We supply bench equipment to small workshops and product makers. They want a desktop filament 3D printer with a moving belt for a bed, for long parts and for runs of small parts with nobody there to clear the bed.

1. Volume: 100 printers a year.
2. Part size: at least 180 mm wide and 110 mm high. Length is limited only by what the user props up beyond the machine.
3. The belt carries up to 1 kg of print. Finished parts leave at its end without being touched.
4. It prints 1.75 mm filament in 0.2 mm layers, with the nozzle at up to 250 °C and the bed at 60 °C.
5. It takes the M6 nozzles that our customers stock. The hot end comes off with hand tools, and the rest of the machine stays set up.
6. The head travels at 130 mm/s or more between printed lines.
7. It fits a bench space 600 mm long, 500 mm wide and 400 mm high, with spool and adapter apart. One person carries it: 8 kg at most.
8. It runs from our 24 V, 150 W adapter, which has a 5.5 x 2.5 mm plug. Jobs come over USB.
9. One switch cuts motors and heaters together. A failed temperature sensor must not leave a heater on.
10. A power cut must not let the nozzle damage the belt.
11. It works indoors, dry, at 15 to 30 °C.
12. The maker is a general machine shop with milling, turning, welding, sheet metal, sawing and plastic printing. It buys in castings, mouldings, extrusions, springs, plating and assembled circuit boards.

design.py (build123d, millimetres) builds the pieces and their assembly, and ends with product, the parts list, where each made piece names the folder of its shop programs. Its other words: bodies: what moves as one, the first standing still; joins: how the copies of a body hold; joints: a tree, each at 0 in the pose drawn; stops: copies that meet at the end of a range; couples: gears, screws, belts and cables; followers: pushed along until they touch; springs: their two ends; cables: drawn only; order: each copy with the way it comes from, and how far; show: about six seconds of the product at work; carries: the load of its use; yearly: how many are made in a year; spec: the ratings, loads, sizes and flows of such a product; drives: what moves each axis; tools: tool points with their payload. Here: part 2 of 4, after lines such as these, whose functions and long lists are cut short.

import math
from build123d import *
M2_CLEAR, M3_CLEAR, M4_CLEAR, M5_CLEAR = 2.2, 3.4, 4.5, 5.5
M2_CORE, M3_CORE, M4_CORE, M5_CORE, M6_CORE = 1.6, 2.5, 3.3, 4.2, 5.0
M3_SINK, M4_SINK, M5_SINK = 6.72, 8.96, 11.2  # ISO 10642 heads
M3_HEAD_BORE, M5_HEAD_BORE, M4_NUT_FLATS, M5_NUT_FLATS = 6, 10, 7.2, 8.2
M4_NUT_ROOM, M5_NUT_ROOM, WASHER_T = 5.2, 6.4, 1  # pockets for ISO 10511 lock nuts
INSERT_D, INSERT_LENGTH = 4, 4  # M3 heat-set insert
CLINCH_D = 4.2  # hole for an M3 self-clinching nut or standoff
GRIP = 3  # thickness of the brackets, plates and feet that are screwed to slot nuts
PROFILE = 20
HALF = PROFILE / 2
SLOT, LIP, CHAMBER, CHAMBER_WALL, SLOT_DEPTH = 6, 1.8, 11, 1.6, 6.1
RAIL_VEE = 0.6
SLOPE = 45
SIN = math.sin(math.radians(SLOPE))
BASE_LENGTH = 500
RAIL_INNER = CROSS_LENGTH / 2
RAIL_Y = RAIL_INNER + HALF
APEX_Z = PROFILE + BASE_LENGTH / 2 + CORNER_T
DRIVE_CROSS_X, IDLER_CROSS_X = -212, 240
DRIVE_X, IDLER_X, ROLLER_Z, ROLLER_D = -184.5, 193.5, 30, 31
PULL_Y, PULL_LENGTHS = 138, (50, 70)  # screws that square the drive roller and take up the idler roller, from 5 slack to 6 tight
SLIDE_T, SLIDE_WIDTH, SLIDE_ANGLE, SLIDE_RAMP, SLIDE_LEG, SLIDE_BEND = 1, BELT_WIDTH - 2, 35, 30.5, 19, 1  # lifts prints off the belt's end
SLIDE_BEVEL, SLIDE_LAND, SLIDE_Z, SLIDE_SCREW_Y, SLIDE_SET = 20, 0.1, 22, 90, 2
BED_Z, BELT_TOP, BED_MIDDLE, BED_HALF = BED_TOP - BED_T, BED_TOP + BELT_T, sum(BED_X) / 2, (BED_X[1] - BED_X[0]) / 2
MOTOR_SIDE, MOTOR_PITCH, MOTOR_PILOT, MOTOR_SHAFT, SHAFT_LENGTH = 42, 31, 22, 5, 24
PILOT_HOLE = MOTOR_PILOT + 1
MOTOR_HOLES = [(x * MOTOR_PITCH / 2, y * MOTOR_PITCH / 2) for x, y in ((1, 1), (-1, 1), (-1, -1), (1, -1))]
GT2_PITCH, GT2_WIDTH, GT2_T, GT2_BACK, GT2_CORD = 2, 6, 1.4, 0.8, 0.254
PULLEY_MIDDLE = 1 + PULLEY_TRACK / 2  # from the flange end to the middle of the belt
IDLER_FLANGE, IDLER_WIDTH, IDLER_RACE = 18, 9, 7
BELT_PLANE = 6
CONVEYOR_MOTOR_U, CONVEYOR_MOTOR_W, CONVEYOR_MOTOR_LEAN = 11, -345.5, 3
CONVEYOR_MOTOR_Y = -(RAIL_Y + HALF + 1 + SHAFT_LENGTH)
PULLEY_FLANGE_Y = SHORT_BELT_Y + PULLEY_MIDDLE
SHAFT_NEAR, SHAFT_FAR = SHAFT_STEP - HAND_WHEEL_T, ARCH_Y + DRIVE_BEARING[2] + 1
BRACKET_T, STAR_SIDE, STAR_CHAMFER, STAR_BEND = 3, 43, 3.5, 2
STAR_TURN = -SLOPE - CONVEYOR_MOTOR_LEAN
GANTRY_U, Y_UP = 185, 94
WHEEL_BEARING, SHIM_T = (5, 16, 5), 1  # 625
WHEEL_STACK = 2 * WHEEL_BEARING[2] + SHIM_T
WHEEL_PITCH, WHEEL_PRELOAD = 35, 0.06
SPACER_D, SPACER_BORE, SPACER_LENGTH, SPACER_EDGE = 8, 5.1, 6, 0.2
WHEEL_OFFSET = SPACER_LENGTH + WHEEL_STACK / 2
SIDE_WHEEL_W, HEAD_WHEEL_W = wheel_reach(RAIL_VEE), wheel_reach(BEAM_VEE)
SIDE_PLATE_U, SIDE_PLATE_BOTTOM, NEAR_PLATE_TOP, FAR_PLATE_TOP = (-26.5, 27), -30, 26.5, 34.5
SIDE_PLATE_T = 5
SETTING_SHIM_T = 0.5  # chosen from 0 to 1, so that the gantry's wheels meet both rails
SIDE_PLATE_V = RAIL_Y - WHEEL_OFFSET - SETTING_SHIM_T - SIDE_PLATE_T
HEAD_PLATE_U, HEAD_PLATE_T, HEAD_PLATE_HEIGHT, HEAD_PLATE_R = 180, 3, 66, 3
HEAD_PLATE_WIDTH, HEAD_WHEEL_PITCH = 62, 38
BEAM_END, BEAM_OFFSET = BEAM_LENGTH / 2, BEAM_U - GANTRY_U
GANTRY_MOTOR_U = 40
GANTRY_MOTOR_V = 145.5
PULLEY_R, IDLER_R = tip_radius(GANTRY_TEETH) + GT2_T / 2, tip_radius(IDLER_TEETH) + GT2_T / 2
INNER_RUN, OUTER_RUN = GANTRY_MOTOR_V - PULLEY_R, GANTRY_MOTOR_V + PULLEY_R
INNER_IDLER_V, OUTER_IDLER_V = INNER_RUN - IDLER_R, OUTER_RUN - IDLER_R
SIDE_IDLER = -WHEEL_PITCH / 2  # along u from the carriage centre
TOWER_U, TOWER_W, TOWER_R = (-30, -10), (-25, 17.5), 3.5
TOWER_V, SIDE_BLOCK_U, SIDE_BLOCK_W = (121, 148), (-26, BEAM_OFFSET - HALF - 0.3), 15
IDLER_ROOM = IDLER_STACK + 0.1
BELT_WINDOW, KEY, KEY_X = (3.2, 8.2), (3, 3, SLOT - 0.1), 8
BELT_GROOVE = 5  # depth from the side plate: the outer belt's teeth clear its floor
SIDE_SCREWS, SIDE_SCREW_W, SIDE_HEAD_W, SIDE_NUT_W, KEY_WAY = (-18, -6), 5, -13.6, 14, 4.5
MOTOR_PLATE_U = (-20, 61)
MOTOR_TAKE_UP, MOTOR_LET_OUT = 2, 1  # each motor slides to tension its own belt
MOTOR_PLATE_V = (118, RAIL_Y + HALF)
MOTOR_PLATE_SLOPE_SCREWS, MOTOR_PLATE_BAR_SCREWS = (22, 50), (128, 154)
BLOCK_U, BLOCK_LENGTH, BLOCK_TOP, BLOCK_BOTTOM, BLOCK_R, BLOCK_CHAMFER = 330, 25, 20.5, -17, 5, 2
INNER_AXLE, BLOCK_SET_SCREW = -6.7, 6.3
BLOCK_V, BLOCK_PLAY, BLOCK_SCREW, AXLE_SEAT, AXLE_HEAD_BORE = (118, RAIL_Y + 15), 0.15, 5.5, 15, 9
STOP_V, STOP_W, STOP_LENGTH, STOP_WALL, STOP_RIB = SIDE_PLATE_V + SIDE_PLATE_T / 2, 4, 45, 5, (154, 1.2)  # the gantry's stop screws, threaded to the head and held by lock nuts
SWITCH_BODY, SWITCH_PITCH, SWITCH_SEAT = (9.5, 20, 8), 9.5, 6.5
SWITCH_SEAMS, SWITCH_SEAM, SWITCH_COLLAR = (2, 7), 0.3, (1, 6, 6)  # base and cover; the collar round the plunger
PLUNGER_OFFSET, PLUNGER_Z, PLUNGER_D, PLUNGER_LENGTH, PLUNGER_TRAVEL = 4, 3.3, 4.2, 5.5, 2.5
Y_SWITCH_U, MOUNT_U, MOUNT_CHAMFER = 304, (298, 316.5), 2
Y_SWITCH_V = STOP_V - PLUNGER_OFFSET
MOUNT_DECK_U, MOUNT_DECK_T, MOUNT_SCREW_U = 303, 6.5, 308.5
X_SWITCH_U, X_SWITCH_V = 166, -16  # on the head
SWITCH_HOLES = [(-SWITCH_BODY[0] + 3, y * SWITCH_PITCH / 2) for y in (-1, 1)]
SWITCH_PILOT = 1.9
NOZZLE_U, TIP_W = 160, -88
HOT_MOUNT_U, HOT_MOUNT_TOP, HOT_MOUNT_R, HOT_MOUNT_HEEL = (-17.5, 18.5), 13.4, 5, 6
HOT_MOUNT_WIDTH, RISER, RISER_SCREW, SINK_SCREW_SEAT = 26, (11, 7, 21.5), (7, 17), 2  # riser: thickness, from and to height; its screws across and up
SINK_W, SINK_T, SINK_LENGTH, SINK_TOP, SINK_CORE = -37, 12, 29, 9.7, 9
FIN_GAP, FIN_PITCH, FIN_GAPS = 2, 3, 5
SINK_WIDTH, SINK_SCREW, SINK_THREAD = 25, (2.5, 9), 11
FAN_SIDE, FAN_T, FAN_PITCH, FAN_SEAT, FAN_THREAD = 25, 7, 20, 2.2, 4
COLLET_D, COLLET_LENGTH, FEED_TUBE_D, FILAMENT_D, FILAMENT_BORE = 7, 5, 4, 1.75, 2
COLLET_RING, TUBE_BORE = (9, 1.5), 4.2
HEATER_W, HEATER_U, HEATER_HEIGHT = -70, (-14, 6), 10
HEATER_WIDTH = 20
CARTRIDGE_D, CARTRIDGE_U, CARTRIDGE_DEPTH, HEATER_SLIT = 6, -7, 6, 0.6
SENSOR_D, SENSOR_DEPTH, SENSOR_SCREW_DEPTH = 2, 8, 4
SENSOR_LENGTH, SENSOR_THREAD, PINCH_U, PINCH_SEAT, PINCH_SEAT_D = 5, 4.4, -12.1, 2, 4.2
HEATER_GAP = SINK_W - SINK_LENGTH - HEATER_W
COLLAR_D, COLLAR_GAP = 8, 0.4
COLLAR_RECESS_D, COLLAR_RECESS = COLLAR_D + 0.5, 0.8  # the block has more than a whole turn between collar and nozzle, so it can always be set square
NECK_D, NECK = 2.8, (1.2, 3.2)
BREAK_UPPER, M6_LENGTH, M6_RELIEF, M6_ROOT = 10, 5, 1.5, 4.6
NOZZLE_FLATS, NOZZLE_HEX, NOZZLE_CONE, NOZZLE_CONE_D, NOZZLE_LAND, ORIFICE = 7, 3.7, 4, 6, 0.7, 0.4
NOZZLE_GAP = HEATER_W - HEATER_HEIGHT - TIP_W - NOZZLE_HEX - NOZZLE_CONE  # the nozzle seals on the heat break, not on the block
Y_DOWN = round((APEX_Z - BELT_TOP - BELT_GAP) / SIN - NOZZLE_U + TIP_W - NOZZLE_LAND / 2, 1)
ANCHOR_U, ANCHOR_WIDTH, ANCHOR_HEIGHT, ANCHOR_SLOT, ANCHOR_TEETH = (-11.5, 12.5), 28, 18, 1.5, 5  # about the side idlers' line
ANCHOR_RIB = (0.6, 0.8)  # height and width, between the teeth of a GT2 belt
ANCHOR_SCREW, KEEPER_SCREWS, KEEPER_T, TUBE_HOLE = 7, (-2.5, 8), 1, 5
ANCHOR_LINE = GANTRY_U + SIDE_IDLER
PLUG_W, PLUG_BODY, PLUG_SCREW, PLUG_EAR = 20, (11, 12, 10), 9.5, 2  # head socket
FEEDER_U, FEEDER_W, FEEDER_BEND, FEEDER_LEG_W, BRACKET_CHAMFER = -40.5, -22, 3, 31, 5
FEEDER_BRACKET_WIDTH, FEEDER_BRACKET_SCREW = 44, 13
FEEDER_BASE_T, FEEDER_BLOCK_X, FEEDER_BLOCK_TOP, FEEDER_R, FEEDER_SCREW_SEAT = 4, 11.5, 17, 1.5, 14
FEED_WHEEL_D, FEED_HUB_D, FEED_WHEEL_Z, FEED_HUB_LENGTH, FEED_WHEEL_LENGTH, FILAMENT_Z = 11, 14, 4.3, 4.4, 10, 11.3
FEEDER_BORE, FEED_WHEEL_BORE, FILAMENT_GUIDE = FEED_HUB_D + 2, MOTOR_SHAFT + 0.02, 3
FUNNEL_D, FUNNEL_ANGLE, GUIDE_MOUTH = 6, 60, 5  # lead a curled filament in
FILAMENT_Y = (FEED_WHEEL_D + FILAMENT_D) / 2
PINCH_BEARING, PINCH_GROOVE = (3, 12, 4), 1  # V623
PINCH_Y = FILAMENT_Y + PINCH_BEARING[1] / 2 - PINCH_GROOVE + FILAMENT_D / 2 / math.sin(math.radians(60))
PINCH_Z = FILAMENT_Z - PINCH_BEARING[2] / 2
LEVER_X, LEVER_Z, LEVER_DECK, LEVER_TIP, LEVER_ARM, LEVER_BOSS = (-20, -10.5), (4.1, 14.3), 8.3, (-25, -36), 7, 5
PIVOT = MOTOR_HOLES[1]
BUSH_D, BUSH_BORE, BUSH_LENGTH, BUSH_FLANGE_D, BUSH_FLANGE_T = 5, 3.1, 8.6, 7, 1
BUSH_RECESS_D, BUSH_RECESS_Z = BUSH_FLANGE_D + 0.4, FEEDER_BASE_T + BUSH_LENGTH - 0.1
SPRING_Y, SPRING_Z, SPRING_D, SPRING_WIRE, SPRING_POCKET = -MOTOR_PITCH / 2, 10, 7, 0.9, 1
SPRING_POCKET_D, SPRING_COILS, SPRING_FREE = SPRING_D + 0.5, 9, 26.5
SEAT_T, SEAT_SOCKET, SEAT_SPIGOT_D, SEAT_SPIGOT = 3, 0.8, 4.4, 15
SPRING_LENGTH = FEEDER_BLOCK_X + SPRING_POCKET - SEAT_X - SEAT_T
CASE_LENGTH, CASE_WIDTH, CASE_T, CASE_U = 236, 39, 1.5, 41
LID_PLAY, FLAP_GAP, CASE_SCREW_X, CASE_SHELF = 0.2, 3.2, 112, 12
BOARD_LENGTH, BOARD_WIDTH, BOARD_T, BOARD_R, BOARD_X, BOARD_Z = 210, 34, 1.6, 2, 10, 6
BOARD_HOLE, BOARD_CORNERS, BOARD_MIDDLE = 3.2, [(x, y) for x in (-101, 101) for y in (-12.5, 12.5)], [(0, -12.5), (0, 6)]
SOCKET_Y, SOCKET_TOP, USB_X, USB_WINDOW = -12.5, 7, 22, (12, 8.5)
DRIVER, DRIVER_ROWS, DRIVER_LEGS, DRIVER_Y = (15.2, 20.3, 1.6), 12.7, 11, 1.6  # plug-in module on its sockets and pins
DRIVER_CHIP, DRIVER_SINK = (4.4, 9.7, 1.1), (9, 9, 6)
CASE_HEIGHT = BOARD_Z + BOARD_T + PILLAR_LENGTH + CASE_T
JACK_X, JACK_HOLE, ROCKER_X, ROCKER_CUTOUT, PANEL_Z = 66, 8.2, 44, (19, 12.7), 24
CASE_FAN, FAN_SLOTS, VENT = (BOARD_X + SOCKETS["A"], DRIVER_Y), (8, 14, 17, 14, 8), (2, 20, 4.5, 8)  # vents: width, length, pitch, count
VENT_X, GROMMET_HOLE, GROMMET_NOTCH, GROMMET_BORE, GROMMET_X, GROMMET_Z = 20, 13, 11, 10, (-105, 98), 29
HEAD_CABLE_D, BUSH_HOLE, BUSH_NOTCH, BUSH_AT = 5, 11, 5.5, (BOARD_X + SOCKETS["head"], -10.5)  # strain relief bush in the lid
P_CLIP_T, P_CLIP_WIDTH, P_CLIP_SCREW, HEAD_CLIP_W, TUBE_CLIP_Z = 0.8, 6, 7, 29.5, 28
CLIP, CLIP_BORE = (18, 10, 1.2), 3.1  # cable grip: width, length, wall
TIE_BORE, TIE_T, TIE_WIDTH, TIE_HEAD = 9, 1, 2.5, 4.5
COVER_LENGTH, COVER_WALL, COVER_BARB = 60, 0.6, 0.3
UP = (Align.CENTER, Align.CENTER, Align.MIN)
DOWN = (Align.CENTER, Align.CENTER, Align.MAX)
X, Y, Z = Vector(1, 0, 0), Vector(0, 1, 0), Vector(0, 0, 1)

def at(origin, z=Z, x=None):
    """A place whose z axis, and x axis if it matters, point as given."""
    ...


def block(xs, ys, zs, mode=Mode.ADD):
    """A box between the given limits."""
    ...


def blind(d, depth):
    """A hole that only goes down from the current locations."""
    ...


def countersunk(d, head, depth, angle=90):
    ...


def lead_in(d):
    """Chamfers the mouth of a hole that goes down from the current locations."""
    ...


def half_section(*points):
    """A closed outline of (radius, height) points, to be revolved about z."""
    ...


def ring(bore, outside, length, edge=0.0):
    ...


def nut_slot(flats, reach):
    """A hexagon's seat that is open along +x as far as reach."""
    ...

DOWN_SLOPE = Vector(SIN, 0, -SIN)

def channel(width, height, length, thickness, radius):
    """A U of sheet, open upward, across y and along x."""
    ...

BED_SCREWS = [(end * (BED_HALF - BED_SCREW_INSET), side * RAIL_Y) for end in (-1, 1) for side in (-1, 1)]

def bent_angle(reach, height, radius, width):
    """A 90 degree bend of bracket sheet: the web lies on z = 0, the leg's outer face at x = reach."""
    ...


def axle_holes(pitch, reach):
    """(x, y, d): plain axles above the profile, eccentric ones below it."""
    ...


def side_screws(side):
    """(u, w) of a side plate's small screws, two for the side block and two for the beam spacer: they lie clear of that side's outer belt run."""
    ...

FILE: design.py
def side_block(side):
    """On the side plate, in gantry axes from the carriage centre: carries two idlers, and both belts pass through it."""
    def v(*values):
        return [side * value for value in values]
    with BuildPart() as part:
        block(TOWER_U, v(*TOWER_V), TOWER_W)
        fillet(part.edges().filter_by(Axis.Z).group_by(Axis.X)[0], TOWER_R)
        block(SIDE_BLOCK_U, v(BEAM_END, SIDE_PLATE_V), (-SIDE_BLOCK_W, SIDE_BLOCK_W))
        block((TOWER_U[0], SIDE_IDLER + IDLER_FLANGE / 2 + 1), v(TOWER_V[0], INNER_IDLER_V + IDLER_FLANGE / 2 + 1), (-IDLER_ROOM, IDLER_ROOM), Mode.SUBTRACT)
        for start, end, w in ((INNER_RUN - BELT_WINDOW[0] / 2, INNER_RUN + BELT_WINDOW[0] / 2, side * BELT_PLANE), (SIDE_PLATE_V - BELT_GROOVE, SIDE_PLATE_V, -side * BELT_PLANE)):
            block((TOWER_U[0], SIDE_BLOCK_U[1]), v(start, end), (w - BELT_WINDOW[1] / 2, w + BELT_WINDOW[1] / 2), Mode.SUBTRACT)
        with Locations(*[at((u, side * SIDE_PLATE_V, w), side * Y) for u, w in side_screws(side)[:2]]):
            blind(INSERT_D, INSERT_LENGTH + 2)
        with Locations(at((SIDE_IDLER, side * INNER_IDLER_V, TOWER_W[0]), -Z)):
            CounterBoreHole(SPACER_BORE / 2 + 0.05, AXLE_HEAD_BORE / 2, SIDE_HEAD_W - TOWER_W[0])
        with BuildSketch(Plane.XY.offset(SIDE_NUT_W)):
            with Locations((SIDE_IDLER, side * INNER_IDLER_V)):
                RegularPolygon(M5_NUT_FLATS / 2, 6, major_radius=False)
        extrude(amount=TOWER_W[1] - SIDE_NUT_W, mode=Mode.SUBTRACT)
        with Locations(at((-WHEEL_PITCH / 2, side * TOWER_V[1], -SIDE_WHEEL_W), side * Y)):  # a key reaches the eccentric wheel's screw
            blind(KEY_WAY, TOWER_V[1] - TOWER_V[0])
    return part.part


def make_near_side_block():
    return side_block(-1)


def make_far_side_block():
    return side_block(1)


def motor_plate_screws(side):
    return [(u, side * RAIL_Y) for u in MOTOR_PLATE_SLOPE_SCREWS] + [(0, side * v) for v in MOTOR_PLATE_BAR_SCREWS]


def motor_plate(side):
    """In gantry axes; it also stiffens the corner between slope and apex bar, and its shelf carries one end of the controller."""
    slide = MOTOR_TAKE_UP + MOTOR_LET_OUT
    with BuildPart() as part:
        with BuildSketch() as plate:
            for us, vs in ((MOTOR_PLATE_U, MOTOR_PLATE_V), ((CASE_U - CASE_WIDTH / 2, MOTOR_PLATE_U[1]), (MOTOR_PLATE_V[0] - CASE_SHELF, MOTOR_PLATE_V[0]))):
                with Locations((sum(us) / 2, side * sum(vs) / 2)):
                    Rectangle(us[1] - us[0], vs[1] - vs[0])
            fillet(plate.vertices(), 1)
            with Locations((GANTRY_MOTOR_U + MOTOR_LET_OUT - slide / 2, side * GANTRY_MOTOR_V)):
                SlotCenterToCenter(slide, PILOT_HOLE, mode=Mode.SUBTRACT)
                with Locations(*MOTOR_HOLES):
                    SlotCenterToCenter(slide, M3_CLEAR, mode=Mode.SUBTRACT)
            with Locations((CASE_U, side * CASE_SCREW_X)):
                Circle(M3_CLEAR / 2, mode=Mode.SUBTRACT)
        extrude(amount=GRIP)  # 3 mm, so that it takes countersinks and the motor seats on it
        with Locations(*[(u, v, GRIP) for u, v in motor_plate_screws(side)]):
            countersunk(M3_CLEAR, M3_SINK, GRIP)
    return part.part


def make_near_motor_plate():
    return motor_plate(-1)


def make_far_motor_plate():
    return motor_plate(1)


def block_axles(side):
    return [(INNER_AXLE, side * INNER_IDLER_V), (0, side * OUTER_IDLER_V)]


BLOCK_NUT_W = BLOCK_BOTTOM + 4.5
STOP_NUT_U = BLOCK_LENGTH / 2 - STOP_WALL


def idler_block(side):
    """Saddles the slope's foot, in gantry axes from u = BLOCK_U; sliding it down takes the slack out of both belts. Its stop screw meets the side plate."""
    half, wall = BLOCK_LENGTH / 2, RAIL_INNER - BLOCK_PLAY
    with BuildPart() as part:
        for outer, bottom in ((BLOCK_V[1], -HALF), (wall, BLOCK_BOTTOM)):
            with BuildPart() as tier:
                block((-half, half), (side * BLOCK_V[0], side * outer), (bottom, BLOCK_TOP))
                fillet(tier.edges().filter_by(Axis.Z), BLOCK_R)
                chamfer(tier.edges().group_by(Axis.Z)[0] + tier.edges().group_by(Axis.Z)[-1], BLOCK_CHAMFER)
        block((-half, half), (side * wall, side * (RAIL_Y + HALF + BLOCK_PLAY)), (-HALF, HALF), Mode.SUBTRACT)
        block((-half, half - 2.5), (side * BLOCK_V[0], side * STOP_RIB[0]), (-IDLER_ROOM, IDLER_ROOM), Mode.SUBTRACT)
        block((-half, half - 2.5), (side * STOP_RIB[0], side * (OUTER_IDLER_V + IDLER_FLANGE / 2 + 1)), (-side * STOP_RIB[1], -side * IDLER_ROOM), Mode.SUBTRACT)
        with Locations(at((0, side * STOP_V, side * STOP_W), X)):
            Hole(M4_CLEAR / 2)
        with BuildSketch(Plane((STOP_NUT_U, side * STOP_V, side * STOP_W), x_dir=side * Y, z_dir=-X)):  # the rail shuts the nut in
            add(nut_slot(M4_NUT_FLATS, wall - STOP_V))
        extrude(amount=M4_NUT_ROOM, mode=Mode.SUBTRACT)
        block((-half, half), (side * BLOCK_V[0], side * (BLOCK_V[0] + BLOCK_R)), (-IDLER_ROOM, IDLER_ROOM), Mode.SUBTRACT)
        with Locations(*[(u, v, BLOCK_TOP) for u, v in block_axles(side)]):
            CounterBoreHole(SPACER_BORE / 2 + 0.05, AXLE_HEAD_BORE / 2, BLOCK_TOP - AXLE_SEAT)
        with BuildSketch(Plane.XY.offset(BLOCK_BOTTOM)):
            with Locations(*block_axles(side)):
                RegularPolygon(M5_NUT_FLATS / 2, 6, major_radius=False, rotation=90)
        extrude(amount=BLOCK_NUT_W - BLOCK_BOTTOM, mode=Mode.SUBTRACT)
        with Locations(*[(u, side * RAIL_Y, BLOCK_TOP) for u in (-BLOCK_SCREW, BLOCK_SCREW)]):
            CounterBoreHole(M5_CLEAR / 2, M5_HEAD_BORE / 2, BLOCK_TOP - HALF - GRIP)
        with Locations(*[at((u, side * BLOCK_V[1], 0), side * Y) for u in (-BLOCK_SET_SCREW, BLOCK_SET_SCREW)]):
            blind(INSERT_D, BLOCK_V[1] - RAIL_Y)
    return part.part


def make_near_idler_block():
    return idler_block(-1)


def make_far_idler_block():
    return idler_block(1)


def make_switch_mount():
    """In gantry axes on the far slope; the deck hangs inboard, in line with the side plate."""
    top = HALF + GRIP
    with BuildPart() as part:
        block(MOUNT_U, (RAIL_INNER + 0.5, RAIL_Y + HALF), (HALF, top))
        chamfer(part.faces().sort_by(Axis.Z)[-1].edges().filter_by_position(Axis.Y, RAIL_Y - HALF / 2, RAIL_Y + PROFILE), MOUNT_CHAMFER)
        block((MOUNT_DECK_U, MOUNT_U[1] - MOUNT_CHAMFER), (Y_SWITCH_V - SWITCH_BODY[1] / 2, RAIL_INNER), (top - MOUNT_DECK_T, top))
        block((MOUNT_DECK_U, MOUNT_U[1] - MOUNT_CHAMFER), (RAIL_INNER, RAIL_Y), (HALF, top))
        with Locations((MOUNT_SCREW_U, RAIL_Y, top)):
            countersunk(M3_CLEAR, M3_SINK, GRIP)
        with Locations(*[(Y_SWITCH_U - x, Y_SWITCH_V - y, top) for x, y in SWITCH_HOLES]):
            blind(SWITCH_PILOT, MOUNT_DECK_T)
    return part.part


PLUNGER_AT = at((0, -PLUNGER_OFFSET, PLUNGER_Z), X)


def make_switch_body():
    """Lies on z = 0; the plunger stands out of the face at x = 0."""
    depth, length, height = SWITCH_BODY
    with BuildPart() as part:
        block((-depth, 0), (-length / 2, length / 2), (0, height))
        chamfer(part.edges().filter_by(Axis.Z), 0.6)
        with BuildSketch(*[Plane.XY.offset(z) for z in SWITCH_SEAMS]):
            with Locations((-depth / 2, 0)):
                Rectangle(depth, length)
                Rectangle(depth - 2 * SWITCH_SEAM, length - 2 * SWITCH_SEAM, mode=Mode.SUBTRACT)
        extrude(amount=SWITCH_SEAM, mode=Mode.SUBTRACT)
        with Locations((0, -PLUNGER_OFFSET)):
            Box(2 * SWITCH_COLLAR[0], *SWITCH_COLLAR[1:], align=UP)
        with Locations(*[(x, y, height) for x, y in SWITCH_HOLES]):
            CounterBoreHole(1.2, 2.2, height - SWITCH_SEAT)
        with Locations(PLUNGER_AT * Pos(0, 0, SWITCH_COLLAR[0])):
            blind(PLUNGER_D + 0.1, SWITCH_COLLAR[0] + 2 + PLUNGER_TRAVEL)
    return part.part


def make_switch_plunger():
    with BuildPart() as part:
        with Locations((0, 0, -2)):
            Cylinder(PLUNGER_D / 2, PLUNGER_LENGTH + 2, align=UP)
        chamfer(part.edges().sort_by(Axis.Z)[-1], 0.6)
    return part.part


# Head

ANCHOR_SCREWS = [(v, 0) for v in (-ANCHOR_SCREW, ANCHOR_SCREW)]
MOUNT_SCREWS = [(v, SINK_W + RISER_SCREW[1]) for v in (-RISER_SCREW[0], RISER_SCREW[0])]
PLUG_SCREWS = [(v, PLUG_W) for v in (-PLUG_SCREW, PLUG_SCREW)]
HEAD_THREADS = [*PLUG_SCREWS, (P_CLIP_SCREW, HEAD_CLIP_W)]


def make_head_plate():
    """x along v, y along w; the wheels stand on its upper face."""
    with BuildPart() as part:
        with BuildSketch():
            RectangleRounded(HEAD_PLATE_WIDTH, HEAD_PLATE_HEIGHT, HEAD_PLATE_R)
        extrude(amount=HEAD_PLATE_T)
        for x, y, d in axle_holes(HEAD_WHEEL_PITCH, HEAD_WHEEL_W):
            with Locations((x, y)):
                Hole(d / 2)
        with Locations(*ANCHOR_SCREWS):
            Hole(M3_CLEAR / 2)
        with Locations(*MOUNT_SCREWS):
            Hole(CLINCH_D / 2)
        with Locations(*HEAD_THREADS):
            Hole(1.5)
    return part.part


SINK_SCREWS = [(SINK_SCREW[0], v) for v in (-SINK_SCREW[1], SINK_SCREW[1])]
RISER_BACK = HEAD_PLATE_U - NOZZLE_U
RISER_HOLES = [at((RISER_BACK - RISER[0], v, RISER_SCREW[1]), -X) for v in (-RISER_SCREW[0], RISER_SCREW[0])]


def make_hot_end_mount():
    """From the top of the heat sink, in gantry axes. The tube's collet stands on it, and two screws from the front take the whole hot end off."""
    thickness, low, high = RISER
    across = (-HOT_MOUNT_WIDTH / 2, HOT_MOUNT_WIDTH / 2)
    with BuildPart() as part:
        block(HOT_MOUNT_U, across, (0, HOT_MOUNT_TOP))
        fillet(part.edges().filter_by(Axis.Z).group_by(Axis.X)[0], HOT_MOUNT_R)
        fillet(part.edges().filter_by(Axis.Y).group_by(Axis.X)[-1].sort_by(Axis.Z)[0], HOT_MOUNT_HEEL)
        block((RISER_BACK - thickness, RISER_BACK), across, (low, high))
        with Locations((0, 0, HOT_MOUNT_TOP)):
            CounterBoreHole(TUBE_BORE / 2, COLLET_D / 2, COLLET_LENGTH)
            lead_in(COLLET_D)
        with Locations(*[(u, v, HOT_MOUNT_TOP) for u, v in SINK_SCREWS]):
            CounterBoreHole(M3_CLEAR / 2, M3_HEAD_BORE / 2, SINK_SCREW_SEAT)
        with Locations(*RISER_HOLES):
            blind(M3_CLEAR, thickness)
    return part.part


X_SWITCH_SCREWS = [(X_SWITCH_U - ANCHOR_LINE + y, X_SWITCH_V - x) for x, y in SWITCH_HOLES]


def belt_ends():
    """(u, side, w) of the four belt ends on the anchor, u from the side idlers' line."""
    return [(way * IDLER_R, side, -side * way * BELT_PLANE) for side in (-1, 1) for way in (-1, 1)]


def make_belt_anchor():
    half = ANCHOR_WIDTH / 2
    with BuildPart() as part:
        block(ANCHOR_U, (-half, half), (-ANCHOR_HEIGHT / 2, ANCHOR_HEIGHT / 2))
        for u, side, w in belt_ends():  # ribbed slots, open to the keepers; the teeth of all four belt ends face down the slope
            with BuildSketch(Plane.XY.offset(w)):
                with Locations((u, side * (half - ANCHOR_TEETH * GT2_PITCH / 2))):
                    Rectangle(ANCHOR_SLOT, ANCHOR_TEETH * GT2_PITCH)
                    with Locations((ANCHOR_SLOT / 2, 0)), GridLocations(0, GT2_PITCH, 1, ANCHOR_TEETH):
                        SlotOverall(2 * ANCHOR_RIB[0], ANCHOR_RIB[1], mode=Mode.SUBTRACT)
            extrude(amount=GT2_WIDTH / 2 + 0.2, both=True, mode=Mode.SUBTRACT)
        with Locations((NOZZLE_U - ANCHOR_LINE, 0)):
            Hole(TUBE_HOLE / 2)
        with Locations(*[(0, v) for v in KEEPER_SCREWS]):
            Hole(M3_CLEAR / 2)
        with Locations(*[(u, v, ANCHOR_HEIGHT / 2) for u, v in X_SWITCH_SCREWS]):
            blind(SWITCH_PILOT, 6.3)
        with Locations(*[at((ANCHOR_U[1], v, 0), X) for v in (-ANCHOR_SCREW, ANCHOR_SCREW)]):
            blind(INSERT_D, INSERT_LENGTH + 2)
    return part.part


def make_belt_keeper():
    with BuildPart() as part:
        with BuildSketch():
            with Locations((sum(ANCHOR_U) / 2 - 0.5, 0)):
                RectangleRounded(ANCHOR_U[1] - ANCHOR_U[0], ANCHOR_WIDTH, 2)
            SlotCenterPoint((ANCHOR_U[0], 0), (NOZZLE_U - ANCHOR_LINE, 0), TUBE_HOLE + 2, mode=Mode.SUBTRACT)  # clears the feed tube
            with Locations(*[(0, v) for v in KEEPER_SCREWS]):
                Circle(M3_CLEAR / 2, mode=Mode.SUBTRACT)
            with Locations(*X_SWITCH_SCREWS):
                Circle(1.2, mode=Mode.SUBTRACT)
        extrude(amount=KEEPER_T)
    return part.part


def make_head_socket():
    height, width, depth = PLUG_BODY
    with BuildPart() as part:
        with BuildSketch():
            SlotCenterToCenter(2 * PLUG_SCREW, 7)
            with GridLocations(2 * PLUG_SCREW, 0, 2, 1):
                Circle(M3_CLEAR / 2, mode=Mode.SUBTRACT)
        extrude(amount=PLUG_EAR)
        Box(width, height, depth, align=UP)
        block((-1.5, 1.5), (0.5, height / 2 - 1), (depth, depth + 1))  # latch of the plug, which goes in along -y
    return part.part


FAN_SCREWS = [at((-SINK_T / 2, v, -(FAN_SIDE - FAN_PITCH) / 2), -X) for v in (-FAN_PITCH / 2, FAN_PITCH / 2)]


def make_heat_sink():
    """Top face on z = 0."""
    with BuildPart() as part:
        Box(SINK_T, SINK_WIDTH, SINK_LENGTH, align=DOWN)
        with Locations(*[(0, 0, -SINK_TOP - k * FIN_PITCH) for k in range(FIN_GAPS)]):
            Box(SINK_T, SINK_WIDTH, FIN_GAP, align=DOWN, mode=Mode.SUBTRACT)
        Cylinder(SINK_CORE / 2, SINK_LENGTH, align=DOWN)
        Hole(TUBE_BORE / 2)  # the feed tube passes down to the heat break
        lead_in(TUBE_BORE)
        with Locations(at((0, 0, -SINK_LENGTH), -Z)):
            blind(6, SINK_THREAD)
            blind(M6_CORE, SINK_THREAD + 2)
        with Locations(*SINK_SCREWS):
            blind(3, SINK_TOP)
        with Locations(*FAN_SCREWS):
            blind(2, FAN_THREAD)
            blind(M2_CORE, FAN_THREAD + 1)
    return part.part


def m6_stub(start, way, length):
    """Outline of an M6 thread from a shoulder at start: relief, thread, chamfer."""
    return [(M6_ROOT / 2, start), (M6_ROOT / 2, start + way * M6_RELIEF), (3, start + way * M6_RELIEF), (3, start + way * (length - 0.6)), (2.4, start + way * length)]


def make_heat_break():
    """The heater block's top is z = 0: the lower collar stands clear of it, and the nozzle locks the thread. It is all metal: no PTFE comes near the heat."""
    top = HEATER_GAP + BREAK_UPPER
    section = half_section((0, -M6_LENGTH), *m6_stub(COLLAR_GAP, -1, COLLAR_GAP + M6_LENGTH)[::-1], (COLLAR_D / 2, COLLAR_GAP), (COLLAR_D / 2, NECK[0]), (NECK_D / 2, NECK[0]),
                           (NECK_D / 2, NECK[1]), (COLLAR_D / 2, NECK[1]), (COLLAR_D / 2, HEATER_GAP), *m6_stub(HEATER_GAP, 1, BREAK_UPPER), (0, top))
    with BuildPart() as part:
        revolve(section, Axis.Z)
        Hole(FILAMENT_BORE / 2)
        with Locations((0, 0, top)):
            lead_in(FILAMENT_BORE)
    return part.part


SENSOR_AT = at((0, -HEATER_WIDTH / 2, -SENSOR_DEPTH), -Y)
SENSOR_SCREW_AT = at((0, -HEATER_WIDTH / 2, -SENSOR_SCREW_DEPTH), -Y, X)


def make_heater_block():
    """Top face on z = 0, the nozzle on its axis; a screw across the slit pinches the cartridge."""
    with BuildPart() as part:
        block(HEATER_U, (-HEATER_WIDTH / 2, HEATER_WIDTH / 2), (-HEATER_HEIGHT, 0))
        CounterBoreHole(3, COLLAR_RECESS_D / 2, COLLAR_RECESS)
        with Locations(at((CARTRIDGE_U, 0, -CARTRIDGE_DEPTH), Y)):
            Hole(CARTRIDGE_D / 2)
        block((HEATER_U[0], CARTRIDGE_U), (-HEATER_WIDTH, HEATER_WIDTH), (-CARTRIDGE_DEPTH - HEATER_SLIT / 2, HEATER_SLIT / 2 - CARTRIDGE_DEPTH), Mode.SUBTRACT)
        with Locations((PINCH_U, 0)):
            Hole(1)
            blind(M2_CLEAR, CARTRIDGE_DEPTH)
        with BuildSketch():
            SlotCenterPoint((PINCH_U - 2, 0), (PINCH_U, 0), PINCH_SEAT_D)
        extrude(amount=-PINCH_SEAT, mode=Mode.SUBTRACT)
        with Locations(SENSOR_AT):
            blind(SENSOR_D, SENSOR_LENGTH)
        with Locations(SENSOR_SCREW_AT):
            blind(3, SENSOR_THREAD)
            blind(M3_CORE, SENSOR_THREAD + 0.8)
    return part.part


NOZZLE_SHOULDER = NOZZLE_CONE + NOZZLE_HEX
NOZZLE_STUB = HEATER_HEIGHT - M6_LENGTH + NOZZLE_GAP
MELT_END = 1.6  # where the 2 mm bore ends above the tip


def make_nozzle():
    """Tip at the origin."""
    top = NOZZLE_SHOULDER + NOZZLE_STUB
    section = half_section((ORIFICE / 2, 0), (NOZZLE_LAND / 2, 0), (NOZZLE_CONE_D / 2, NOZZLE_CONE), (NOZZLE_FLATS, NOZZLE_CONE), (NOZZLE_FLATS, NOZZLE_SHOULDER),
                           *m6_stub(NOZZLE_SHOULDER, 1, NOZZLE_STUB), (FILAMENT_BORE / 2, top), (FILAMENT_BORE / 2, MELT_END), (ORIFICE / 2, MELT_END - 0.48))
    with BuildPart() as part:
        revolve(section, Axis.Z)
        with BuildSketch():
            RegularPolygon(NOZZLE_FLATS / 2, 6, major_radius=False)
        extrude(amount=top, mode=Mode.INTERSECT)
    return part.part


FAN_HOLES = [(x * FAN_PITCH / 2, y * FAN_PITCH / 2) for x in (-1, 1) for y in (-1, 1)]


def make_fan():
    """Blows toward -z; the screw heads lie sunk in the inlet side."""
    with BuildPart() as part:
        with BuildSketch():
            RectangleRounded(FAN_SIDE, FAN_SIDE, 2.5)
            Circle(FAN_SIDE / 2 - 1, mode=Mode.SUBTRACT)
        extrude(amount=FAN_T)
        Cylinder(6, FAN_T - 0.5, align=UP)
        with PolarLocations(8.5, 3):
            Box(7, 1.2, 1, align=UP)
        with PolarLocations(8.2, 7), Locations(Location((0, 0, 4), (35, 0, 0))):
            Box(5.2, 5, 0.5)
        with Locations(*[(x, y, FAN_T) for x, y in FAN_HOLES]):
            CounterBoreHole(M2_CLEAR / 2, 2, FAN_SEAT)
    return part.part


def make_collet():
    with BuildPart() as part:
        Cylinder(COLLET_D / 2 + 0.04, COLLET_LENGTH, align=DOWN)  # over its barbs
        Cylinder(COLLET_RING[0] / 2, COLLET_RING[1], align=UP)  # pressed to free the tube
        Hole(TUBE_BORE / 2)
    return part.part


def plain_rod(d, length):
    with BuildPart() as part:
        Cylinder(d / 2, length, align=DOWN)
    return part.part


def make_insert():
    with BuildPart() as part:
        Cylinder(INSERT_D / 2, INSERT_LENGTH, align=DOWN)
        Hole(1.5)
    return part.part


# Feeder

FEEDER_REACH = -HALF - FEEDER_U
FEEDER_BRACKET_SCREWS = [at((FEEDER_REACH - BRACKET_T, y, -FEEDER_W), -X, Y) for y in (-FEEDER_BRACKET_SCREW, FEEDER_BRACKET_SCREW)]


def make_feeder_bracket():
    """In gantry axes from the motor's axis: the feeder under the web, the motor on it, the leg against the apex bar."""
    with BuildPart() as part:
        add(bent_angle(FEEDER_REACH, FEEDER_LEG_W - FEEDER_W, FEEDER_BEND, FEEDER_BRACKET_WIDTH))
        block((-4 * MOTOR_SIDE, -MOTOR_SIDE / 2), (-MOTOR_SIDE, MOTOR_SIDE), (0, BRACKET_T), Mode.SUBTRACT)
        chamfer(part.faces().sort_by(Axis.X)[0].edges().filter_by(Axis.Z), BRACKET_CHAMFER - 0.5)
        chamfer(part.faces().sort_by(Axis.Z)[-1].edges().filter_by(Axis.X), BRACKET_CHAMFER)
        Hole(PILOT_HOLE / 2)
        with Locations(*MOTOR_HOLES):
            Hole(M3_CLEAR / 2)
        with Locations(*FEEDER_BRACKET_SCREWS):
            countersunk(M3_CLEAR, M3_SINK, BRACKET_T)
    return part.part


FEEDER_OUTLET = at((MOTOR_SIDE / 2, FILAMENT_Y, FILAMENT_Z), X)
FEEDER_FUNNEL = at((FEEDER_BLOCK_X, FILAMENT_Y, FILAMENT_Z), -X)
BLOCK_HOLES = [MOTOR_HOLES[0], MOTOR_HOLES[3]]


def make_feeder_base():
    with BuildPart() as part:
        with BuildSketch():
            RectangleRounded(MOTOR_SIDE, MOTOR_SIDE, FEEDER_R)
        extrude(amount=FEEDER_BLOCK_TOP)
        block((-MOTOR_SIDE, FEEDER_BLOCK_X), (-MOTOR_SIDE, MOTOR_SIDE), (FEEDER_BASE_T, FEEDER_BLOCK_TOP), Mode.SUBTRACT)
        Hole(FEEDER_BORE / 2)
        with Locations(*[(x, y, FEEDER_BLOCK_TOP) for x, y in BLOCK_HOLES]):
            CounterBoreHole(M3_CLEAR / 2, M3_HEAD_BORE / 2, FEEDER_BLOCK_TOP - FEEDER_SCREW_SEAT)
        with Locations(PIVOT):
            Hole(M3_CLEAR / 2)
        with Locations((*MOTOR_HOLES[2], FEEDER_BASE_T)):
            countersunk(M3_CLEAR, M3_SINK, FEEDER_BASE_T)
        with Locations(at((FEEDER_BLOCK_X, SPRING_Y, SPRING_Z), -X)):
            blind(SPRING_POCKET_D, SPRING_POCKET)
        with Locations(FEEDER_OUTLET):
            blind(COLLET_D, COLLET_LENGTH)
            lead_in(COLLET_D)
        with Locations(FEEDER_FUNNEL):
            countersunk(FILAMENT_BORE, FUNNEL_D, MOTOR_SIDE / 2, FUNNEL_ANGLE)
    return part.part

def make_feeder_lever():
    inner, outer = LEVER_X[1], LEVER_X[0]
    tip_x, tip_y = LEVER_TIP
    with BuildPart() as part:
        with BuildSketch(Plane.XY.offset(LEVER_Z[0])) as outline:
            Polygon((outer, MOTOR_SIDE / 2), (outer, -MOTOR_SIDE / 2), (tip_x, tip_y), (tip_x + 4, tip_y - 1), (inner, -MOTOR_SIDE / 2), (inner, PINCH_Y - LEVER_ARM / 2),
                    (LEVER_ARM / 2, PINCH_Y - LEVER_ARM / 2), (LEVER_ARM / 2, PINCH_Y + LEVER_ARM / 2), (inner, MOTOR_SIDE / 2), align=None)
            fillet(outline.vertices().filter_by_position(Axis.Y, PINCH_Y - LEVER_ARM, PINCH_Y + LEVER_ARM), 3.2)
            fillet(outline.vertices().group_by(Axis.Y)[-1].sort_by(Axis.X)[0], 1)
        extrude(amount=LEVER_Z[1] - LEVER_Z[0])
        block((inner, MOTOR_SIDE), (-MOTOR_SIDE, MOTOR_SIDE), (LEVER_DECK, LEVER_Z[1]), Mode.SUBTRACT)
        with Locations((0, PINCH_Y, LEVER_DECK)):
            Cylinder(LEVER_BOSS / 2, PINCH_Z - LEVER_DECK, align=UP)
            Hole(1.5)
        with Locations((*PIVOT, LEVER_Z[1])):
            CounterBoreHole(BUSH_D / 2, BUSH_RECESS_D / 2, LEVER_Z[1] - BUSH_RECESS_Z)
        with Locations(at((outer, SPRING_Y, SPRING_Z), -X)):
            blind(4, inner - outer)
        with Locations(at((outer, FILAMENT_Y, FILAMENT_Z), -X)):
            countersunk(FILAMENT_GUIDE, GUIDE_MOUTH, inner - outer)
    return part.part


def make_pivot_bush():
    r = BUSH_D / 2 - 0.025
    section = half_section((BUSH_BORE / 2, 0), (r - 0.3, 0), (r, 0.3), (r, BUSH_LENGTH), (BUSH_FLANGE_D / 2, BUSH_LENGTH), (BUSH_FLANGE_D / 2, BUSH_LENGTH + BUSH_FLANGE_T), (BUSH_BORE / 2, BUSH_LENGTH + BUSH_FLANGE_T))
    with BuildPart() as part:
        revolve(section, Axis.Z)
    return part.part


def make_feeder_wheel():
    """Knurled above the hub."""
    with BuildPart() as part:
        Cylinder(FEED_HUB_D / 2, FEED_HUB_LENGTH, align=UP)
        Cylinder(FEED_WHEEL_D / 2, FEED_WHEEL_LENGTH, align=UP)
        chamfer(part.edges().sort_by(Axis.Z)[-1], 0.3)
        Hole(FEED_WHEEL_BORE / 2)
        with Locations(at((0, 0, 0), -Z)):
            lead_in(FEED_WHEEL_BORE)
        with Locations(at((FEED_HUB_D / 2, 0, FEED_HUB_LENGTH / 2), X)):
            blind(3, FEED_HUB_D / 2)
    return part.part


def make_spring_seat():
    """Rides on the adjusting screw's tip; its spigot guides the spring and ends the lever's stroke."""
    end = SEAT_T + SEAT_SPIGOT
    section = half_section((0, SEAT_SOCKET), (M5_CORE / 2, SEAT_SOCKET), (M5_CORE / 2, 0), (SPRING_D / 2, 0), (SPRING_D / 2, SEAT_T), (SEAT_SPIGOT_D / 2, SEAT_T),
                           (SEAT_SPIGOT_D / 2, end - 1), (SEAT_SPIGOT_D / 2 - 1, end), (0, end))
    with BuildPart() as part:
        revolve(section, Axis.Z)
    return part.part


def make_feeder_spring():
    return ring(SPRING_D - 2 * SPRING_WIRE, SPRING_D, SPRING_LENGTH)


def make_pinch_wheel():
    _, outside, width = PINCH_BEARING
    r, lip = outside / 2, PINCH_GROOVE * math.tan(math.radians(60))
    section = half_section((2.9, 0), (r, 0), (r, width / 2 - lip), (r - PINCH_GROOVE, width / 2), (r, width / 2 + lip), (r, width), (2.9, width))
    with BuildPart() as part:
        revolve(section, Axis.Z)
    return part.part


# Controller

FRONT = Plane((0, CASE_WIDTH / 2, 0), x_dir=X, z_dir=Y)
CASE_CLINCHES = [(side * CASE_SCREW_X, 0) for side in (-1, 1)]
STANDOFFS = [(BOARD_X + x, y) for x, y in BOARD_CORNERS + BOARD_MIDDLE]


def make_controller_tray():
    with BuildPart() as part:
        add(channel(CASE_WIDTH, CASE_HEIGHT, CASE_LENGTH, CASE_T, CASE_T))
        with Locations(*[(x, y, CASE_T) for x, y in STANDOFFS + CASE_CLINCHES]):
            blind(CLINCH_D, CASE_T)
        with BuildSketch(FRONT):
            with Locations((JACK_X, -PANEL_Z)):
                Circle(JACK_HOLE / 2)
            with Locations((ROCKER_X, -PANEL_Z)):
                Rectangle(*ROCKER_CUTOUT)
            with Locations((BOARD_X + USB_X, -BOARD_Z - BOARD_T - 2.5)):
                RectangleRounded(*USB_WINDOW, 1)
            with Locations(*[(x, -GROMMET_Z) for x in GROMMET_X]):  # the cables are laid in from above, with their plugs on
                Circle(GROMMET_HOLE / 2)
                Rectangle(GROMMET_NOTCH, CASE_HEIGHT, align=(Align.CENTER, Align.MAX))
            with Locations((P_CLIP_SCREW - FILAMENT_Y, -TUBE_CLIP_Z)):
                Circle(M3_CLEAR / 2)
        extrude(amount=-CASE_T, mode=Mode.SUBTRACT)
    return part.part


def make_controller_lid():
    """Lies on its back here: x across the printer, the flaps upward, so that y points to the case's rear."""
    width, length, pitch, count = VENT
    with BuildPart() as part:
        add(channel(CASE_LENGTH, CASE_HEIGHT - FLAP_GAP, CASE_WIDTH - 2 * CASE_T - 2 * LID_PLAY, CASE_T, CASE_T), rotation=(0, 0, 90))
        with BuildSketch():
            with Locations(*[(BOARD_X + x, y) for x, y in BOARD_CORNERS]):
                Circle(M3_CLEAR / 2)
            with Locations((CASE_FAN[0], -CASE_FAN[1])):
                with Locations(*FAN_HOLES):
                    Circle(M2_CLEAR / 2)
                for k, slot in enumerate(FAN_SLOTS):
                    with Locations(((k - 2) * pitch, 0)):
                        SlotOverall(slot, width + 1, rotation=90)
            with Locations((VENT_X, 0)), GridLocations(pitch, 0, count, 1):
                SlotOverall(length, width, rotation=90)
            with Locations((BUSH_AT[0], -BUSH_AT[1])):
                Circle(BUSH_HOLE / 2)
                Rectangle(BUSH_NOTCH, CASE_WIDTH, align=(Align.CENTER, Align.MIN))
        extrude(amount=CASE_T, mode=Mode.SUBTRACT)
    return part.part


def make_controller_board():
    with BuildPart() as part:
        with BuildSketch():
            RectangleRounded(BOARD_LENGTH, BOARD_WIDTH, BOARD_R)
            with Locations(*BOARD_CORNERS, *BOARD_MIDDLE):
                Circle(BOARD_HOLE / 2, mode=Mode.SUBTRACT)
        extrude(amount=BOARD_T)
    return part.part


def make_stepper_driver():
    """Stands on the board, with its sockets and its heat sink."""
    chip = DRIVER_LEGS + DRIVER[2]
    with BuildPart() as part:
        with GridLocations(DRIVER_ROWS, 0, 2, 1):
            Box(DRIVER[0] - DRIVER_ROWS, DRIVER[1], DRIVER_LEGS, align=UP)
        with Locations((0, 0, DRIVER_LEGS)):
            Box(*DRIVER, align=UP)
        with Locations((0, 0, chip)):
            Box(*DRIVER_CHIP, align=UP)
            with Locations((2, 7.5)):  # current trimmer
                Cylinder(1.5, 1.4, align=UP)
        with Locations((0, 0, chip + DRIVER_CHIP[2])):
            Box(*DRIVER_SINK, align=UP)
            with Locations((0, 0, 1.5)), GridLocations(0, 2.6, 1, 3):
                Box(DRIVER_SINK[0], 1.4, DRIVER_SINK[2], align=UP, mode=Mode.SUBTRACT)
    return part.part


def hex_spacer(d, flats, length, stub, depth):
    """Male below z = 0, female at the top."""
    with BuildPart() as part:
        with BuildSketch():
            RegularPolygon(flats / 2, 6, major_radius=False)
        extrude(amount=length)
        Cylinder(d / 2, stub, align=DOWN)
        with Locations((0, 0, length)):
            blind(d, depth)
    return part.part


def make_clinch_nut():
    with BuildPart() as part:
        Cylinder(3.15, 1.5, align=UP)
        Cylinder(CLINCH_D / 2, 0.9, align=DOWN)
        Hole(1.5)
    return part.part


def make_cable_bush():
    """Snaps into the lid, whose outer face is z = 0, and squeezes the cable."""
    r = BUSH_HOLE / 2
    section = half_section((HEAD_CABLE_D / 2, -7), (r - 0.5, -7), (r + 0.4, -CASE_T), (r, -CASE_T), (r, 0), (r + 1, 0), (r + 1, 2.5), (HEAD_CABLE_D / 2 + 1, 2.5), (HEAD_CABLE_D / 2, 1))
    with BuildPart() as part:
        revolve(section, Axis.Z)
    return part.part


P_CLIP_AXIS = P_CLIP_T + HEAD_CABLE_D / 2


def make_p_clip():
    """Lies on z = 0; the cable runs along y, the screw stands toward +x."""
    with BuildPart() as part:
        with BuildSketch(Plane.XZ):
            Rectangle(P_CLIP_SCREW + P_CLIP_WIDTH / 2, 2 * P_CLIP_T, align=Align.MIN)
            with Locations((0, P_CLIP_AXIS)):
                Circle(P_CLIP_AXIS)
                Circle(HEAD_CABLE_D / 2, mode=Mode.SUBTRACT)
        extrude(amount=P_CLIP_WIDTH / 2, both=True)
        with Locations((P_CLIP_SCREW, 0)):
            Hole(M3_CLEAR / 2)
    return part.part


def make_grommet():
    with BuildPart() as part:
        Cylinder(GROMMET_HOLE / 2, CASE_T)
        with Locations((0, 0, -CASE_T), (0, 0, CASE_T)):
            Cylinder(GROMMET_HOLE / 2 + 1.5, CASE_T)
        Hole(GROMMET_BORE / 2)
    return part.part


def make_cable_grip():
    """A saddle on z = 0; the cable runs along y."""
    width, length, wall = CLIP
    with BuildPart() as part:
        Box(width, length, wall, align=UP)
        with BuildSketch(Plane.XZ):
            with Locations((0, wall + CLIP_BORE / 2)):
                Circle(CLIP_BORE / 2 + wall - 0.2)
                Circle(CLIP_BORE / 2, mode=Mode.SUBTRACT)
        extrude(amount=length / 2 - 1, both=True)
    return part.part


def make_cable_tie():
    with BuildPart() as part:
        Cylinder(TIE_BORE / 2 + TIE_T, TIE_WIDTH, align=DOWN)
        with Locations((TIE_BORE / 2 + TIE_HEAD / 2, 0, 0)):
            Box(TIE_HEAD, TIE_HEAD, TIE_HEAD, align=DOWN)
        Hole(TIE_BORE / 2)
    return part.part


def make_slot_cover():
    """Flush with the profile's face at z = 0; x runs along the slot."""
    edge, inner = SLOT / 2, SLOT / 2 - COVER_WALL
    side = [(edge + RAIL_VEE, 0), (edge, -RAIL_VEE), (edge, -LIP), (edge + COVER_BARB, -LIP), (inner + 0.2, -LIP - 0.5), (inner, -LIP - 0.5), (inner, -COVER_WALL)]
    with BuildPart() as part:
        with BuildSketch(Plane.YZ):
            Polygon(*side[::-1], *[(-y, z) for y, z in side], align=None)
        extrude(amount=COVER_LENGTH / 2, both=True)
    return part.part


def make_rocker_switch():
    with BuildPart() as part:
        Box(*ROCKER_CUTOUT, 11, align=DOWN)
        Box(21, 15, 2, align=UP)
        with BuildSketch(Plane.XZ):
            Polygon((-8.3, 2), (8.3, 2), (8.3, 5), (0, 3.1), (-8.3, 3.1), align=None)
        extrude(amount=5, both=True)
        with BuildSketch(Plane.XZ):  # barbs behind the panel
            Polygon((-ROCKER_CUTOUT[0] / 2, -6), (ROCKER_CUTOUT[0] / 2, -6), (ROCKER_CUTOUT[0] / 2 + 0.4, -CASE_T), (-ROCKER_CUTOUT[0] / 2 - 0.4, -CASE_T), align=None)
        extrude(amount=2.5, both=True)
        with Locations((-3.5, 0, -11), (3.5, 0, -11)):
            Box(0.8, 4.8, 6, align=DOWN)
    return part.part


def make_jack():
    with BuildPart() as part:
        Cylinder(5, 2, align=UP)
        Cylinder(4, 8, align=DOWN)
        Cylinder(3.25, 9, align=DOWN)
        with Locations((-2.5, 0, -9), (2.5, 0, -9)):
            Box(0.4, 2.5, 4, align=DOWN)
        with Locations((0, 0, 2)):
            blind(5.6, 9)
        with Locations((0, 0, -7)):
            Cylinder(1.25, 8, align=UP)
    return part.part


# Standard screws and nuts: head diameter, head height, key size

CAP_HEADS = {2: (3.8, 2, 1.5), 4: (7, 4, 3), 5: (8.5, 5, 4)}  # ISO 4762
BUTTON_HEADS = {3: (5.7, 1.65, 2), 5: (9.5, 2.75, 3)}  # ISO 7380
SUNK_HEADS = {3: (M3_SINK, 1.86, 2), 4: (M4_SINK, 2.48, 2.5), 5: (M5_SINK, 3.1, 3)}  # ISO 10642
PAN_HEADS = {2.2: (4.2, 1.83, 2.2), 3: (5.6, 2.4, 3), 4: (8, 3.1, 4.4)}  # ISO 7049, ISO 7045


def screw(d, length, head, key, cross=False):
    """head: its outline from the shank outward and up."""
    tip, top = 0.12 * d, head[-1][1]
    section = half_section((0, -length), (d / 2 - tip, -length), (d / 2, tip - length), *head, (0, top))
    with BuildPart() as part:
        revolve(section, Axis.Z)
        with BuildSketch(Plane.XY.offset(top)):
            if cross:
                Rectangle(key, key / 4)
                Rectangle(key / 4, key)
            else:
                RegularPolygon(key / 2, 6, major_radius=False)
        extrude(amount=-0.4 * d, mode=Mode.SUBTRACT)
    return part.part


def cap_screw(d, length):
    head, height, key = CAP_HEADS[d]
    return screw(d, length, [(d / 2, 0), (head / 2, 0), (head / 2, 0.9 * height), (0.45 * head, height)], key)


def button_screw(d, length):
    head, height, key = BUTTON_HEADS[d]
    return screw(d, length, [(d / 2, 0), (head / 2, 0), (head / 2, 0.15 * height), (0.45 * head, 0.4 * height), (0.21 * head, height)], key)


def sunk_screw(d, length):
    head, height, key = SUNK_HEADS[d]
    return screw(d, length, [(d / 2, -height), (head / 2, 0)], key)


def captive_screw(d, length, shank, threaded):
    """Countersunk, with a reduced shank between the head and the thread."""
    head, _, key = SUNK_HEADS[d]
    end = threaded - length
    return screw(d, length, [(d / 2, end), (shank / 2, end + (d - shank) / 2), (shank / 2, (shank - head) / 2), (head / 2, 0)], key)


def pan_screw(d, length):
    head, height, key = PAN_HEADS[d]
    return screw(d, length, [(d / 2, 0), (head / 2, 0), (head / 2, 0.45 * height), (0.3 * head, height)], key, cross=True)


def set_screw(d, length):
    return screw(d, length, [(d / 2, 0)], d / 2)


def nut(d, flats, height, collar=0.0):
    edge, corner = 0.1 * d, flats / math.sqrt(3)
    top = [(0.47 * flats, height), (0.4 * flats, height + collar), (d / 2, height + collar)] if collar else [(d / 2, height)]
    section = half_section((d / 2, 0), (flats / 2 - 0.01, 0), (corner + 0.01, edge), (corner + 0.01, height - edge), (flats / 2 - 0.01, height), *top)
    with BuildPart() as part:
        revolve(section, Axis.Z)
        with BuildSketch():
            RegularPolygon(flats / 2, 6, major_radius=False)
        extrude(amount=height + collar, mode=Mode.INTERSECT)
    return part.part


# Places

SIDES = (-1, 1)  # near, far
G = Pos(0, 0, APEX_Z) * Rot(0, SLOPE, 0)  # gantry coordinates
U, W = DOWN_SLOPE, Vector(SIN, 0, SIN)
CARRIAGE = G * Pos(GANTRY_U, 0, 0)
HEAD_PLATE = G * at((HEAD_PLATE_U, 0, 0), X, Y)
SINK, HEATER, ANCHOR = G * Pos(NOZZLE_U, 0, SINK_W), G * Pos(NOZZLE_U, 0, HEATER_W), G * Pos(ANCHOR_LINE, 0, 0)
SINK_FAN = SINK * at((-SINK_T / 2, 0, -FAN_SIDE / 2), -X, Y)
FEEDER_BRACKET = G * Pos(FEEDER_U, 0, FEEDER_W)
FEEDER = FEEDER_BRACKET * Rot(180, 0, 0)
FEEDER_MOTOR_AT = FEEDER * at((0, 0, -BRACKET_T), Z, -Y)
STAR = G * at((CONVEYOR_MOTOR_U, CONVEYOR_MOTOR_Y, CONVEYOR_MOTOR_W), Y, -X)
AXIS_MOTORS = [STAR * Rot(0, 0, STAR_TURN), *[G * at((GANTRY_MOTOR_U, side * GANTRY_MOTOR_V, HALF + GRIP), -Z, -X) for side in SIDES]]
GANTRY_PULLEYS = [G * at((GANTRY_MOTOR_U, side * GANTRY_MOTOR_V, -side * (BELT_PLANE + PULLEY_MIDDLE)), side * Z, -X) for side in SIDES]
CONVEYOR_PULLEY = AXIS_MOTORS[0] * at((0, 0, PULLEY_FLANGE_Y - CONVEYOR_MOTOR_Y), -Z, X)
DRIVE_AXIS, IDLER_AXIS = at((DRIVE_X, 0, ROLLER_Z), Y, Z), at((IDLER_X, 0, ROLLER_Z), Y, Z)
ROLLER_PULLEY = DRIVE_AXIS * at((0, 0, PULLEY_FLANGE_Y), -Z, X)
HAND_WHEEL = DRIVE_AXIS * Pos(0, 0, SHAFT_NEAR)
IDLER_BLOCKS = G * Pos(BLOCK_U, 0, 0)
SWITCHES = [G * at((X_SWITCH_U, X_SWITCH_V, ANCHOR_HEIGHT / 2 + KEEPER_T), Z, -Y), G * at((Y_SWITCH_U, Y_SWITCH_V, HALF + GRIP), Z, -X)]
CASE = G * at((CASE_U, 0, HALF + GRIP), Z, Y)
BOARD = CASE * Pos(BOARD_X, 0, BOARD_Z)
CASE_FAN_AT = CASE * Pos(*CASE_FAN, CASE_HEIGHT - CASE_T - FAN_T)
JACK, ROCKER = (CASE * at((x, CASE_WIDTH / 2, PANEL_Z), Y, X) for x in (JACK_X, ROCKER_X))
CORNERS = [at((end * BASE_LENGTH / 2, side * RAIL_Y, 0), Z, end * X) for end in (1, -1) for side in SIDES]
CUBES = [G * at((0, -RAIL_Y, 0), Z, -X), G * at((0, RAIL_Y, 0), Z, Y)]
PILLOWS = [at((x, side * RAIL_Y, PROFILE), Z, side * X) for x in (DRIVE_X, IDLER_X) for side in SIDES]
ANGLES = [at((x - HALF, side * RAIL_INNER, HALF), side * Z, -X) for x in (DRIVE_CROSS_X, IDLER_CROSS_X) for side in SIDES]
PULLS = [at((x + end * HALF, side * PULL_Y, HALF), end * X) for x, end in ((DRIVE_CROSS_X, -1), (IDLER_CROSS_X, 1)) for side in SIDES]
PULL_NUTS = [at((x + end * M5_NUT_ROOM / 2, side * PULL_Y, HALF), -end * X, Y) for x, end in ((DRIVE_X, -1), (IDLER_X, 1)) for side in SIDES]
POSTS = [Pos(BED_MIDDLE + x, y, PROFILE) for x, y in BED_SCREWS]
SLIDE = at((DRIVE_CROSS_X - HALF - SLIDE_T, 0, SLIDE_Z), -Z, X) * Rot(0, 0, 180) * Rot(0, -SLIDE_ANGLE, 0) * Pos(-SLIDE_RAMP, 0, 0)
STOP_SCREWS = [CARRIAGE * at((SIDE_PLATE_U[1] + Y_DOWN + STOP_LENGTH, side * STOP_V, side * STOP_W), X) for side in SIDES]
STOP_NUTS = [IDLER_BLOCKS * at((STOP_NUT_U, side * STOP_V, side * STOP_W), -X, Y) for side in SIDES]


def both_ends(axis, distance):
    """Places on a roller's axis, near and far, z pointing outboard."""
    return [axis * at((0, 0, side * distance), side * Z, X) for side in SIDES]


def carriage_axles(plate, thickness, pitch, reach, way):
    """Each wheel's axle, from the plate's face toward the wheel: two plain ones, two eccentric ones."""
    return [plate * at((x, y, thickness if way > 0 else 0), way * Z, X) for y in (reach, -reach) for x in (-pitch / 2, pitch / 2)]


SIDE_PLATES = [CARRIAGE * at((0, v, 0), -Y, X) for v in (-SIDE_PLATE_V, SIDE_PLATE_V + SIDE_PLATE_T)]
AXLES = [*carriage_axles(SIDE_PLATES[0], SIDE_PLATE_T, WHEEL_PITCH, SIDE_WHEEL_W, 1), *carriage_axles(SIDE_PLATES[1], SIDE_PLATE_T, WHEEL_PITCH, SIDE_WHEEL_W, -1),
         *carriage_axles(HEAD_PLATE, HEAD_PLATE_T, HEAD_WHEEL_PITCH, HEAD_WHEEL_W, 1)]
WHEEL_CENTRES = [axle * Pos(0, 0, WHEEL_OFFSET + (SETTING_SHIM_T if k < 8 else 0)) for k, axle in enumerate(AXLES)]
WHEEL_BEARINGS = [wheel * Pos(0, 0, z) for wheel in WHEEL_CENTRES for z in (-WHEEL_STACK / 2, SHIM_T / 2)]
SIDE_AXLES = [CARRIAGE * Pos(SIDE_IDLER, side * INNER_IDLER_V, 0) for side in SIDES]
BLOCK_AXLES = [(IDLER_BLOCKS * Pos(u, v, 0), plane * side) for side in SIDES for (u, v), plane in zip(block_axles(side), (1, -1))]  # with the side of the belt plane
IDLERS = [*[axle * Pos(0, 0, w) for axle in SIDE_AXLES for w in (BELT_PLANE, -BELT_PLANE)], *[axle * Pos(0, 0, plane * BELT_PLANE) for axle, plane in BLOCK_AXLES]]
SIDE_PLATE_SCREWS = [CARRIAGE * at((u, side * SIDE_PLATE_V, w), side * Y) for side in SIDES for u, w in side_screws(side)]
SIDE_INSERTS = SIDE_PLATE_SCREWS[:2] + SIDE_PLATE_SCREWS[4:6]
ANCHOR_INSERTS = [HEAD_PLATE * Pos(v, w, 0) for v, w in ANCHOR_SCREWS]
BLOCK_INSERTS = [IDLER_BLOCKS * at((u, side * BLOCK_V[1], 0), side * Y) for side in SIDES for u in (-BLOCK_SET_SCREW, BLOCK_SET_SCREW)]

# Screws into slot nuts, on the profile's face with x along the slot: (profile, place)
BASE_RAILS, SLOPE_RAILS = ("Base rail-1", "Base rail-2"), ("Slope rail-1", "Slope rail-2")
